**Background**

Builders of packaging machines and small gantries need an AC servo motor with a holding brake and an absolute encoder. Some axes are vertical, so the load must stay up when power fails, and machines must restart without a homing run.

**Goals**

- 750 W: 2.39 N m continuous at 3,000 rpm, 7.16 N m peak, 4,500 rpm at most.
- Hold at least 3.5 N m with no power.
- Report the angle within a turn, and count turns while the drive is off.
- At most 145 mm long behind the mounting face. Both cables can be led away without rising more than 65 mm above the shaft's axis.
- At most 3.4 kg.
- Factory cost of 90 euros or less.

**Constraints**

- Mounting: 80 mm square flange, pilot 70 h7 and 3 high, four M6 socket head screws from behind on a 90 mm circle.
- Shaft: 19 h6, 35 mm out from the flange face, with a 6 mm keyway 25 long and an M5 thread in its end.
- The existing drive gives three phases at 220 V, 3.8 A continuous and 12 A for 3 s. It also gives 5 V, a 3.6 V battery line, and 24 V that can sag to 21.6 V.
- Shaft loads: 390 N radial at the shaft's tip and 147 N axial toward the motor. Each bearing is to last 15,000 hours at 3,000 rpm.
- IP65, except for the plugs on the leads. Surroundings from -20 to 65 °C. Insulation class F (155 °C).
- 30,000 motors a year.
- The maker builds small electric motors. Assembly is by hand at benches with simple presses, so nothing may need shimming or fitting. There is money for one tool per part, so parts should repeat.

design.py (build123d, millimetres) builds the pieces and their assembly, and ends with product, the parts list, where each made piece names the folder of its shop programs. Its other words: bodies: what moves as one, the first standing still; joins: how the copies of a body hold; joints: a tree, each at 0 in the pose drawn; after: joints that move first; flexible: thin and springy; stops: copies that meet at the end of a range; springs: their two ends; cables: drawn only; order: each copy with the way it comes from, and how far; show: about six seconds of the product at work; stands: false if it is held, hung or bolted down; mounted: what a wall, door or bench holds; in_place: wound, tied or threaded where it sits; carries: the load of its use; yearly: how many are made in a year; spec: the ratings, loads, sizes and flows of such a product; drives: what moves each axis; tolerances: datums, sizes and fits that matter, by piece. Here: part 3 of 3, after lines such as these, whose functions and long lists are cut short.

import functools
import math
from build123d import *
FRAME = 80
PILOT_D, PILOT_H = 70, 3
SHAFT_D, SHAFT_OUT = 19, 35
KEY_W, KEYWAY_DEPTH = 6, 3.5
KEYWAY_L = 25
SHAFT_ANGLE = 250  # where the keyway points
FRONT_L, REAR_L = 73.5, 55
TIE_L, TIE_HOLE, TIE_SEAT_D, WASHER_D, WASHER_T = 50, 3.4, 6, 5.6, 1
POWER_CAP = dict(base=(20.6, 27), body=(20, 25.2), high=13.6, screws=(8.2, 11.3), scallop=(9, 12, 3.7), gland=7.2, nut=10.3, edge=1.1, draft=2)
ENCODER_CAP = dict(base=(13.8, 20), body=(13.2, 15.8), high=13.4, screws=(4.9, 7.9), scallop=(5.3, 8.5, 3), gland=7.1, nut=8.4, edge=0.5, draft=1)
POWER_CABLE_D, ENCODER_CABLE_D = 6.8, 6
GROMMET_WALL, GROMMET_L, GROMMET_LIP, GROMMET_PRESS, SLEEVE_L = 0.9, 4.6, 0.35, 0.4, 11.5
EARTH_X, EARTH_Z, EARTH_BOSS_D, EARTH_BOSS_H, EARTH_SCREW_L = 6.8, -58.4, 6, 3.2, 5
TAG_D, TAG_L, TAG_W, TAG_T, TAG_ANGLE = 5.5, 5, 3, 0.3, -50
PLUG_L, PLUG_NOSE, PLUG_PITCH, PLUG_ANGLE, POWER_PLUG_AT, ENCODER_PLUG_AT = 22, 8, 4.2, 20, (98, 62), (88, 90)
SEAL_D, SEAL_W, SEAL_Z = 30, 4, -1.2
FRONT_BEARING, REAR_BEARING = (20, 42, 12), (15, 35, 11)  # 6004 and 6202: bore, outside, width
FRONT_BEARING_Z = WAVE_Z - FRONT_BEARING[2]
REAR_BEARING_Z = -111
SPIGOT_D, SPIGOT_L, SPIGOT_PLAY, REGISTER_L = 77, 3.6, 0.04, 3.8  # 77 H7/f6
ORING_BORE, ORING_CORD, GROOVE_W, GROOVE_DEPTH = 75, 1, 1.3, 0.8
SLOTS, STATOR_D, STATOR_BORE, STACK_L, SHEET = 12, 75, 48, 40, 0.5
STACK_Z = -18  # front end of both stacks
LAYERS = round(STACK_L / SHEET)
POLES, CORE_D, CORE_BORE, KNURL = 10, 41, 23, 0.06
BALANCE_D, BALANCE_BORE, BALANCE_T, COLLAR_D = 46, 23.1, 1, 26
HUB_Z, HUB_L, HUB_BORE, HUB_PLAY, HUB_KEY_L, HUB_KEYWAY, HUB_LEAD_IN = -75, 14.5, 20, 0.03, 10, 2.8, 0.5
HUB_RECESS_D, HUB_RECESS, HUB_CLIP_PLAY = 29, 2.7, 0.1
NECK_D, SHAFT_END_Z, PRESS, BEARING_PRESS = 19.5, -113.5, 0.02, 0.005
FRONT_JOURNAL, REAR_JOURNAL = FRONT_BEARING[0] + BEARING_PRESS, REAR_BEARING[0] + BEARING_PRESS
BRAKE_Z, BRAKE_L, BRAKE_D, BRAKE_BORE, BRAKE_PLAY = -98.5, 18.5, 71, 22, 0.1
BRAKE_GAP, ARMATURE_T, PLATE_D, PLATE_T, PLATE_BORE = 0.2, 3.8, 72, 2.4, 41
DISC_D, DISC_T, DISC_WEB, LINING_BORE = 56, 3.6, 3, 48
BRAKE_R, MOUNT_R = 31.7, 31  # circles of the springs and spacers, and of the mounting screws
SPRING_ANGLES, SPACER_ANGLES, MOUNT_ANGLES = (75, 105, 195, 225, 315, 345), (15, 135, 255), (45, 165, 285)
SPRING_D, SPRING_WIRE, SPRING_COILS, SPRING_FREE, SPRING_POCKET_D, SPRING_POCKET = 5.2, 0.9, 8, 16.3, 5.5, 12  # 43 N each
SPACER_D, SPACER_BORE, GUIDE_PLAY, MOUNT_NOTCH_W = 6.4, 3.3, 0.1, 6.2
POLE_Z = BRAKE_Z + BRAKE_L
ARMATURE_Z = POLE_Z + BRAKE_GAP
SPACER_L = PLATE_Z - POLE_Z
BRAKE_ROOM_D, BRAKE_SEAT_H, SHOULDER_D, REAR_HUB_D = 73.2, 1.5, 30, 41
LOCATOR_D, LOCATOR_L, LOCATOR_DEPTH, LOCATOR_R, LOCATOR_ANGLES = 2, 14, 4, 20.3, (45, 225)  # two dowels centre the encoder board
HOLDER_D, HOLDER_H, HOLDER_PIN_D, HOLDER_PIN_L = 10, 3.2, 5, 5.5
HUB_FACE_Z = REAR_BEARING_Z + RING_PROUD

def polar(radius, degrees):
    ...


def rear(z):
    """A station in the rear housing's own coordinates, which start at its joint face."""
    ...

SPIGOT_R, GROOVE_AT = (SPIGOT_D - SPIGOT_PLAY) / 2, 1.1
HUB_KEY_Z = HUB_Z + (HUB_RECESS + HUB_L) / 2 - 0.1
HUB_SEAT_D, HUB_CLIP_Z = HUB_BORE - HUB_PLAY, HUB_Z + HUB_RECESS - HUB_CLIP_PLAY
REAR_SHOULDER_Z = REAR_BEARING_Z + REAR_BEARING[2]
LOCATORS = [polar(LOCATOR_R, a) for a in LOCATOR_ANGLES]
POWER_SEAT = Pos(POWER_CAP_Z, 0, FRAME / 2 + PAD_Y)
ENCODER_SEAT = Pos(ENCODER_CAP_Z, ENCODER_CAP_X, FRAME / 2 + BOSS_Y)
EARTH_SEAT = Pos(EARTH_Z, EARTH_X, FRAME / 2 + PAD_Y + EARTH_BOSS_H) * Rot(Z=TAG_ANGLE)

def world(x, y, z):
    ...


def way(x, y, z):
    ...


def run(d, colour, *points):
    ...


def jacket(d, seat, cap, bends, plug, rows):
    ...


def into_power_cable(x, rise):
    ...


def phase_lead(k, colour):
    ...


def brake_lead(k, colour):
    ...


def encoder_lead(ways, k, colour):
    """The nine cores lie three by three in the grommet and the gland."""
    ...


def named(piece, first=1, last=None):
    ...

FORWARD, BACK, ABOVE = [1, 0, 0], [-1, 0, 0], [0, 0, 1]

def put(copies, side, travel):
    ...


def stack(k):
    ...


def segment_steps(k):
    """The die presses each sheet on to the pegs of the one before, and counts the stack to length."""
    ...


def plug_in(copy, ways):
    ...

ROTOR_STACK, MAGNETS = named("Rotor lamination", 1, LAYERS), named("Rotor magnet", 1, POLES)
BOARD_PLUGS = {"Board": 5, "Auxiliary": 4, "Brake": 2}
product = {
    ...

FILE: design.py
    "bodies": {
        "housing": ["Front housing-1"],
        "rotor": ["Shaft-1", *ROTOR_STACK, *MAGNETS, *named("Balance plate", 1, 2), "Rotor binding-1", "Front bearing inner ring-1", "Rear bearing inner ring-1", "Hub key-1", "Brake hub-1",
                  "Brake disc-1", "Hub circlip-1", "Circlip-1", "Magnet holder-1", "Encoder magnet-1"],
        "armature": ["Brake armature-1"],
    },
    "joins": [
        *[[a, b, "press"] for sheets in (*map(stack, range(SLOTS)), ROTOR_STACK) for a, b in zip(sheets, sheets[1:])],  # the interlocks
        *[[stack(k)[LAYERS // 2], stack((k + 1) % SLOTS)[LAYERS // 2], "weld"] for k in range(SLOTS)],
        *[[sheet, "Front housing-1", "glue"] for k in range(SLOTS) for sheet in (stack(k)[0], stack(k)[LAYERS // 2])],
        *[[f"Stator coil-{k // 2 + 1}", f"{piece}-{k + 1}", "tie"] for k in range(2 * SLOTS) for piece in ("Insulator", "Slot liner")],
        *[[f"Terminal pin-{k + 1}", f"Insulator-{k // 2 * 2 + 2}", "press"] for k in range(2 * SLOTS)],
        *[[f"Terminal pin-{k + 1}", other, "solder"] for k in range(2 * SLOTS) for other in (f"Stator coil-{k // 2 + 1}", "Wiring board-1")],
        ["Phase socket-1", "Wiring board-1", "solder"],
        ["Phase plug-1", "Phase socket-1", "press"],
        *[[sheet, "Shaft-1", "press"] for sheet in ROTOR_STACK],
        ["Balance plate-1", ROTOR_STACK[0], "glue"],
        ["Balance plate-2", ROTOR_STACK[-1], "glue"],
        # The magnets are also bonded to the core, whose sheets are not listed here one by one
        *[[magnet, other, "glue"] for magnet in MAGNETS for other in ("Balance plate-1", "Rotor binding-1")],
        *[[piece, "Shaft-1", "press"] for piece in ("Front bearing inner ring-1", "Rear bearing inner ring-1", "Magnet holder-1")],
        ["Brake hub-1", "Shaft-1", "glue"],
        ["Hub circlip-1", "Shaft-1", "snap"],
        ["Circlip-1", "Shaft-1", "snap"],
        ["Encoder magnet-1", "Magnet holder-1", "glue"],
        ["Brake coil-1", "Brake body-1", "glue"],
        *[[f"{use} socket-1", "Encoder board-1", "solder"] for use in BOARD_PLUGS],
        *[[f"{use} plug-1", f"{use} socket-1", "snap"] for use in BOARD_PLUGS],
        ["Oil seal-1", "Front housing-1", "press"],
        ["Dowel-1", "Front housing-1", "press"],
        ["Stator pin-1", "Front housing-1", "press"],
        *[[dowel, "Rear housing-1", "press"] for dowel in named("Encoder dowel", 1, 2)],
        ["Lead grommet-1", "Rear housing-1", "press"],
        ["Encoder grommet-1", "Rear housing-1", "press"],
        *[[f"{end} potting-1", other, "glue"] for end in ("Front", "Rear") for other in ("Stator coil-1", "Front housing-1")],  # one pour holds all twelve coils
        ["Warning label-1", "Front housing-1", "glue"],
        ["Rating label-1", "End cover-1", "glue"],
    ],
    "joints": [
        {"name": "shaft", "type": "hinge", "on": "housing", "moves": "rotor", "at": world(0, 0, 0), "axis": FORWARD, "after": {"brake release": BRAKE_GAP}},
        {"name": "brake release", "type": "slide", "on": "housing", "moves": "armature", "at": world(0, 0, ARMATURE_Z), "axis": BACK, "range": [0, BRAKE_GAP]},
    ],
    "stops": [{"joint": "brake release", "at": 0, "between": ["Brake armature-1", "Brake disc-1"]}, {"joint": "brake release", "at": BRAKE_GAP, "between": ["Brake armature-1", "Brake body-1"]}],
    "springs": [{"copy": f"Brake spring-{k + 1}", "from": ["housing", world(*polar(BRAKE_R, a), POLE_Z - SPRING_POCKET)], "to": ["armature", world(*polar(BRAKE_R, a), ARMATURE_Z)]} for k, a in enumerate(SPRING_ANGLES)],
    "drives": [{"joint": "shaft", "by": ["Stator coil-1", "Rotor magnet-1"], "rated": 2.39, "peak": 7.16, "speed": 27000, "brake": True}],
    # Rails, all from the servo drive in its own cabinet, which also holds the fuses and the overload trip:
    #   U, V, W   3 x 220 V, 3.8 A, 12 A for 3 s: power plug, 0.75 mm2 cores, phase plug and socket, wiring board, twelve coils in star
    #   PE        power plug, 0.75 mm2 core, earth tag on the front housing
    #   encoder   5 V, 0.15 A, the RS-485 pair and the shield: encoder plug, five cores, board plug, encoder board
    #   battery   3.6 V for the turn counter: encoder plug, a pair of cores, auxiliary plug, encoder board
    #   brake     24 V DC, 0.43 A from the drive's brake output, which the stop circuit opens: encoder plug, a twisted pair of 0.14 mm2, auxiliary plug,
    #             tracks and suppressor on the encoder board, brake plug, brake coil
    # The 220 V circuit keeps to the front housing and the power lead, and all low voltage to the rear housing and the encoder lead; no wire crosses the joint.
    "cables": [
        jacket(POWER_CABLE_D, POWER_SEAT, POWER_CAP, [((-21, 0, 104), (0.5, 0, 0.87)), ((18, 12, 136), (1, 0.4, 0)), ((58, 44, 85), (0.2, 0.2, -1)), ((66, 51, 35), (0.2, 0.1, -1))], POWER_PLUG_AT, 2),
        jacket(ENCODER_CABLE_D, ENCODER_SEAT, ENCODER_CAP, [((-75, -20.3, 100), (0.8, 0, 0.6)), ((-50, -18, 123), (0.75, 0.15, 0.65)), ((2, 25, 146), (0.7, 0.7, -0.1)), ((46, 72, 85), (0.2, 0.2, -1)), ((54, 78, 38), (0.2, 0.1, -1))], ENCODER_PLUG_AT, 3),
        *[phase_lead(k, colour + " plastic") for k, colour in zip((0, -1, 1), ("red", "white", "black"))],
        run(1.9, "green plastic", ((EARTH_SEAT * Pos(TAG_L, 0, TAG_T + 0.6)).position, (1, -0.5, 0.4)), into_power_cable(0.3, -1.6)),
        *[brake_lead(k, "yellow plastic") for k in range(2)],
        *[encoder_lead(5, k, colour + " plastic") for k, colour in enumerate(("red", "black", "blue", "purple", "grey"))],
        *[encoder_lead(4, k, colour + " plastic") for k, colour in enumerate(("orange", "brown", "yellow", "white"))],
    ],
    "order": [
        {"put": ["Front housing-1"]},
        {"group": "stator", "steps": [
            *[step for k in range(SLOTS) for step in ({"group": f"segment {k + 1}", "steps": segment_steps(k)}, put(f"@segment {k + 1}", BACK, 60))],
            {"group": "wiring", "steps": [{"put": ["Wiring board-1"]}, put("Phase socket-1", BACK, 5)]},
            put("@wiring", BACK, 10)]},
        put("Stator pin-1", ABOVE, 6),
        put("@stator", BACK, 70),  # with the housing at 150 C, and the socket under the window
        {"put": ["Front potting-1", "Rear potting-1"], "in_place": "poured"},
        put("Wave washer-1", BACK, 80),
        put("Dowel-1", BACK, 10),
        # All that is pressed on to the shaft goes on before the rotor meets the stator: the shaft itself stands on the anvil, and no force passes through a bearing's balls.
        {"group": "rotor", "steps": [
            {"put": ["Shaft-1"]},
            put("Magnet holder-1", BACK, 10),
            *[put(sheet, BACK, 105) for sheet in ("Balance plate-1", *ROTOR_STACK)],  # the interlocked core is pressed on as one stack
            *[put(magnet, way(*polar(1, SHAFT_ANGLE + 360 / POLES * (k + 0.5)), 0), 10) for k, magnet in enumerate(MAGNETS)],
            put("Balance plate-2", BACK, 60),
            {"put": ["Rotor binding-1"], "in_place": "wound"},
            put(["Front bearing inner ring-1", "Front bearing outer ring-1"], FORWARD, 55),
            put("Hub key-1", way(*polar(1, SHAFT_ANGLE), 0), 10),
            put("Brake hub-1", BACK, 60),
            put("Hub circlip-1", BACK, 50),
            {"group": "rear end", "steps": [
                {"put": ["Rear housing-1"]},
                {"group": "brake", "steps": [
                    {"put": ["Brake body-1"]},
                    put("Brake coil-1", FORWARD, 15),
                    put(named("Brake spring", 1, 6), FORWARD, 15),
                    put(named("Brake spacer", 1, 3), FORWARD, 5),
                    put("Brake armature-1", FORWARD, 10),
                    put("Brake disc-1", FORWARD, 10),
                    put("Brake cover plate-1", FORWARD, 5),
                    put(named("Plate screw with thread lock", 1, 3), FORWARD, 20)]},
                put("@brake", FORWARD, 35),
                put(named("Brake screw with thread lock", 1, 3), FORWARD, 40),
                put("Lead grommet-1", BACK, 22),
                put(named("Encoder dowel", 1, 2), BACK, 22),
                put("Housing O-ring-1", FORWARD, 10)]},
            put("@rear end", BACK, 50),  # on to a rest round the rotor, with 24 V on the brake's plug, which frees the disc, and the shaft turned until the teeth meet
            put(["Rear bearing inner ring-1", "Rear bearing outer ring-1"], BACK, 30),
            put("Circlip-1", BACK, 20),
            put("Bearing retainer-1", BACK, 20),
            put("Encoder shield-1", BACK, 20),
            put(named("Retainer screw with thread lock", 1, 3), BACK, 25)]},
        put("@rotor", BACK, 115),  # held by the rear housing, and guided against the magnets' pull by a sleeve on the shaft
        *[{"group": f"screw with washer {k}", "steps": [{"put": [f"Housing screw-{k}"]}, put(f"Spring washer-{k}", FORWARD, TIE_L + 2)]} for k in range(1, 5)],
        *[put(f"@screw with washer {k}", BACK, 65) for k in (1, 3, 2, 4)],
        put(named("Standoff with thread lock", 1, 3), BACK, 25),
        put("Encoder magnet-1", BACK, 15),
        {"group": "encoder", "steps": [{"put": ["Encoder board-1"]}, put([f"{use} socket-1" for use in BOARD_PLUGS], BACK, 5)]},
        put("@encoder", BACK, 12),
        put(named("Board screw with thread lock", 1, 3), BACK, 15),
        put("Oil seal-1", FORWARD, 40),
        put("Earth tag-1", ABOVE, 5),
        {"group": "earth screw with washer", "steps": [{"put": ["Earth screw-1"]}, put("Spring washer-5", [0, 0, -1], EARTH_SCREW_L + 2)]},
        put("@earth screw with washer", ABOVE, 10),
        # Both leads come as tested harnesses, with nut, bush, cap, gasket and grommet threaded on before the contacts were crimped; those are only slid home below
        put("Phase plug-1", ABOVE, 16),
        put("Encoder grommet-1", ABOVE, SLEEVE_L + 2),
        put(["Power cap gasket-1", "Encoder cap gasket-1"], ABOVE, 10),
        put(["Power cap-1", "Encoder cap-1"], ABOVE, 10),

        put(named("Cap screw with thread lock", 1, 8), ABOVE, 20),
        put(["Power gland bush-1", "Encoder gland bush-1"], FORWARD, 10),
        put(named("Gland nut", 1, 2), FORWARD, 12),
        *[plug_in(f"{use} plug-1", ways) for use, ways in BOARD_PLUGS.items()],
        put("Cover gasket-1", BACK, 8),
        put("End cover-1", BACK, 8),
        put(named("Cover screw with thread lock", 1, 4), BACK, 12),
        put("Warning label-1", ABOVE, 5),
        put("Rating label-1", BACK, 5),
        put(["Power plug-1", "Encoder plug-1"], ABOVE, 20),
    ],
    "show": [
        {"move": {"brake release": BRAKE_GAP}, "seconds": 0.4},
        {"move": {"shaft": 110}, "seconds": 1},
        {"move": {"shaft": -70}, "seconds": 1},
        {"move": {"shaft": 1080}, "seconds": 3.2},
        {"move": {"brake release": 0}, "seconds": 0.4},
    ],
    "stands": False,
    "mounted": ["Front housing-1"],  # bolted to the machine by its flange
    "tolerances": {
        "Shaft": {"general": "ISO 2768-mK", "datums": [[0, COLLAR_D / 2 - 1, FRONT_BEARING_Z], [0, FRONT_JOURNAL / 2, FRONT_BEARING_Z + 5]], "features": [
            {"at": [0, SHAFT_D / 2, SHAFT_OUT / 2], "size": "h6", "position": 0.02, "ra": 0.4},
            {"at": [0, FRONT_JOURNAL / 2, FRONT_BEARING_Z + 5], "size": "js5", "ra": 0.4},
            {"at": [0, REAR_JOURNAL / 2, REAR_BEARING_Z + 5], "size": "js5", "ra": 0.4},
            {"at": [0, HUB_SEAT_D / 2, HUB_Z + 5], "size": "js6"},
            {"at": [0, HOLDER_PIN_D / 2, SHAFT_END_Z + 4], "size": "JS6", "position": 0.02},
            # both keyways are N9, over their flanks and round ends
            {"at": [SHAFT_D / 2 - KEYWAY_DEPTH / 2, 0, SHAFT_OUT - KEYWAY_L], "size": [-0.03, 0]},
            {"at": [HUB_BORE / 2 - KEYWAY_DEPTH / 2, 0, HUB_KEY_Z + HUB_KEY_L / 2], "size": [-0.03, 0]},
            # these shoulders place the brake's hub from the fixed bearing
            {"at": [0, HUB_BORE / 2 + 0.5, HUB_Z + HUB_L], "place": 0.05},
            {"at": [0, REAR_JOURNAL / 2 + 1, REAR_SHOULDER_Z], "place": 0.05}]},
        "Front housing": {"datums": [[0, PILOT_D / 2 + 2, 0], [0, PILOT_D / 2, PILOT_H / 2]], "features": [
            {"at": [0, PILOT_D / 2, PILOT_H / 2], "size": "h7"},
            {"at": [0, SEAL_D / 2, SEAL_Z + 2], "size": "H8", "position": 0.05},
            {"at": [0, FRONT_BEARING[1] / 2, FRONT_BEARING_Z + 5], "size": "H6", "position": 0.04},
            {"at": [STATOR_D / 2, 0, STACK_Z - STACK_L / 2], "size": "JS6", "position": 0.04},
            {"at": [SPIGOT_D / 2, 0, REGISTER_L / 2 - FRONT_L], "size": "H7", "position": 0.04}]},
        "Rear housing": {"datums": [[FRAME / 2 - 0.5, 0, 0], [SPIGOT_R, 0, GROOVE_AT / 2]], "features": [
            {"at": [SPIGOT_R, 0, GROOVE_AT / 2], "size": "js6"},
            {"at": [SPIGOT_D / 2 - GROOVE_DEPTH, 0, GROOVE_AT + GROOVE_W / 2], "size": "h9"},
            {"at": [0, REAR_BEARING[1] / 2, rear(REAR_BEARING_Z) + 5], "size": "H6", "position": 0.04},
            {"at": [0, SHOULDER_D / 2 + 1, rear(REAR_SHOULDER_Z)], "place": 0.05},
            {"at": [0, REAR_BEARING[1] / 2 + 1, rear(BRAKE_Z)], "place": 0.05},
            *[{"at": [x, y, rear(HUB_FACE_Z) + LOCATOR_DEPTH / 2], "size": "JS7", "position": 0.05} for x, y in LOCATORS]]},
        "Brake hub": {"datums": [[0, HUB_BORE / 2 + 3, HUB_L]], "features": [{"at": [0, HUB_BORE / 2, HUB_L / 2], "size": "H7"}, {"at": [0, HUB_RECESS_D / 2 + 1.2, 0], "place": 0.1}]},
        "Brake body": {"datums": [[0, -BRAKE_BORE / 2 - 2, 0]], "features": [{"at": [0, -BRAKE_BORE / 2 - 2, BRAKE_L], "place": 0.05}]},
        "Magnet holder": {"features": [{"at": [0, (HOLDER_PIN_D + PRESS) / 2, -HOLDER_PIN_L / 2], "size": "js6"}]},
        # These three set the brake's gap.
        **{piece: {"datums": [[0, -r, low]], "features": [{"at": [0, -r, low + high], "place": within}]} for piece, r, low, high, within in (
            ("Brake spacer", SPACER_D / 2 - 0.5, 0, SPACER_L, 0.01), ("Brake armature", DISC_D / 2 - 2, 0, ARMATURE_T, 0.01), ("Brake disc", DISC_D / 2 - 2, -DISC_T / 2, DISC_T, 0.02))},
    },
    "carries": [{"on": ["Shaft-1"], "newtons": 390}],
    "spec": {
        "grams": 2980, "volts": 220, "watts": 750, "ip": 65, "rpm": 4500, "celsius": [-20, 65],
        "mates": [["Front housing-1", "PCD 90"]],
        "loads": [{"joint": "shaft", "newton_metres": 7.16}, {"on": "Shaft-1", "newtons": 147, "way": BACK, "at": world(0, 0, SHAFT_OUT)}],
    },
}
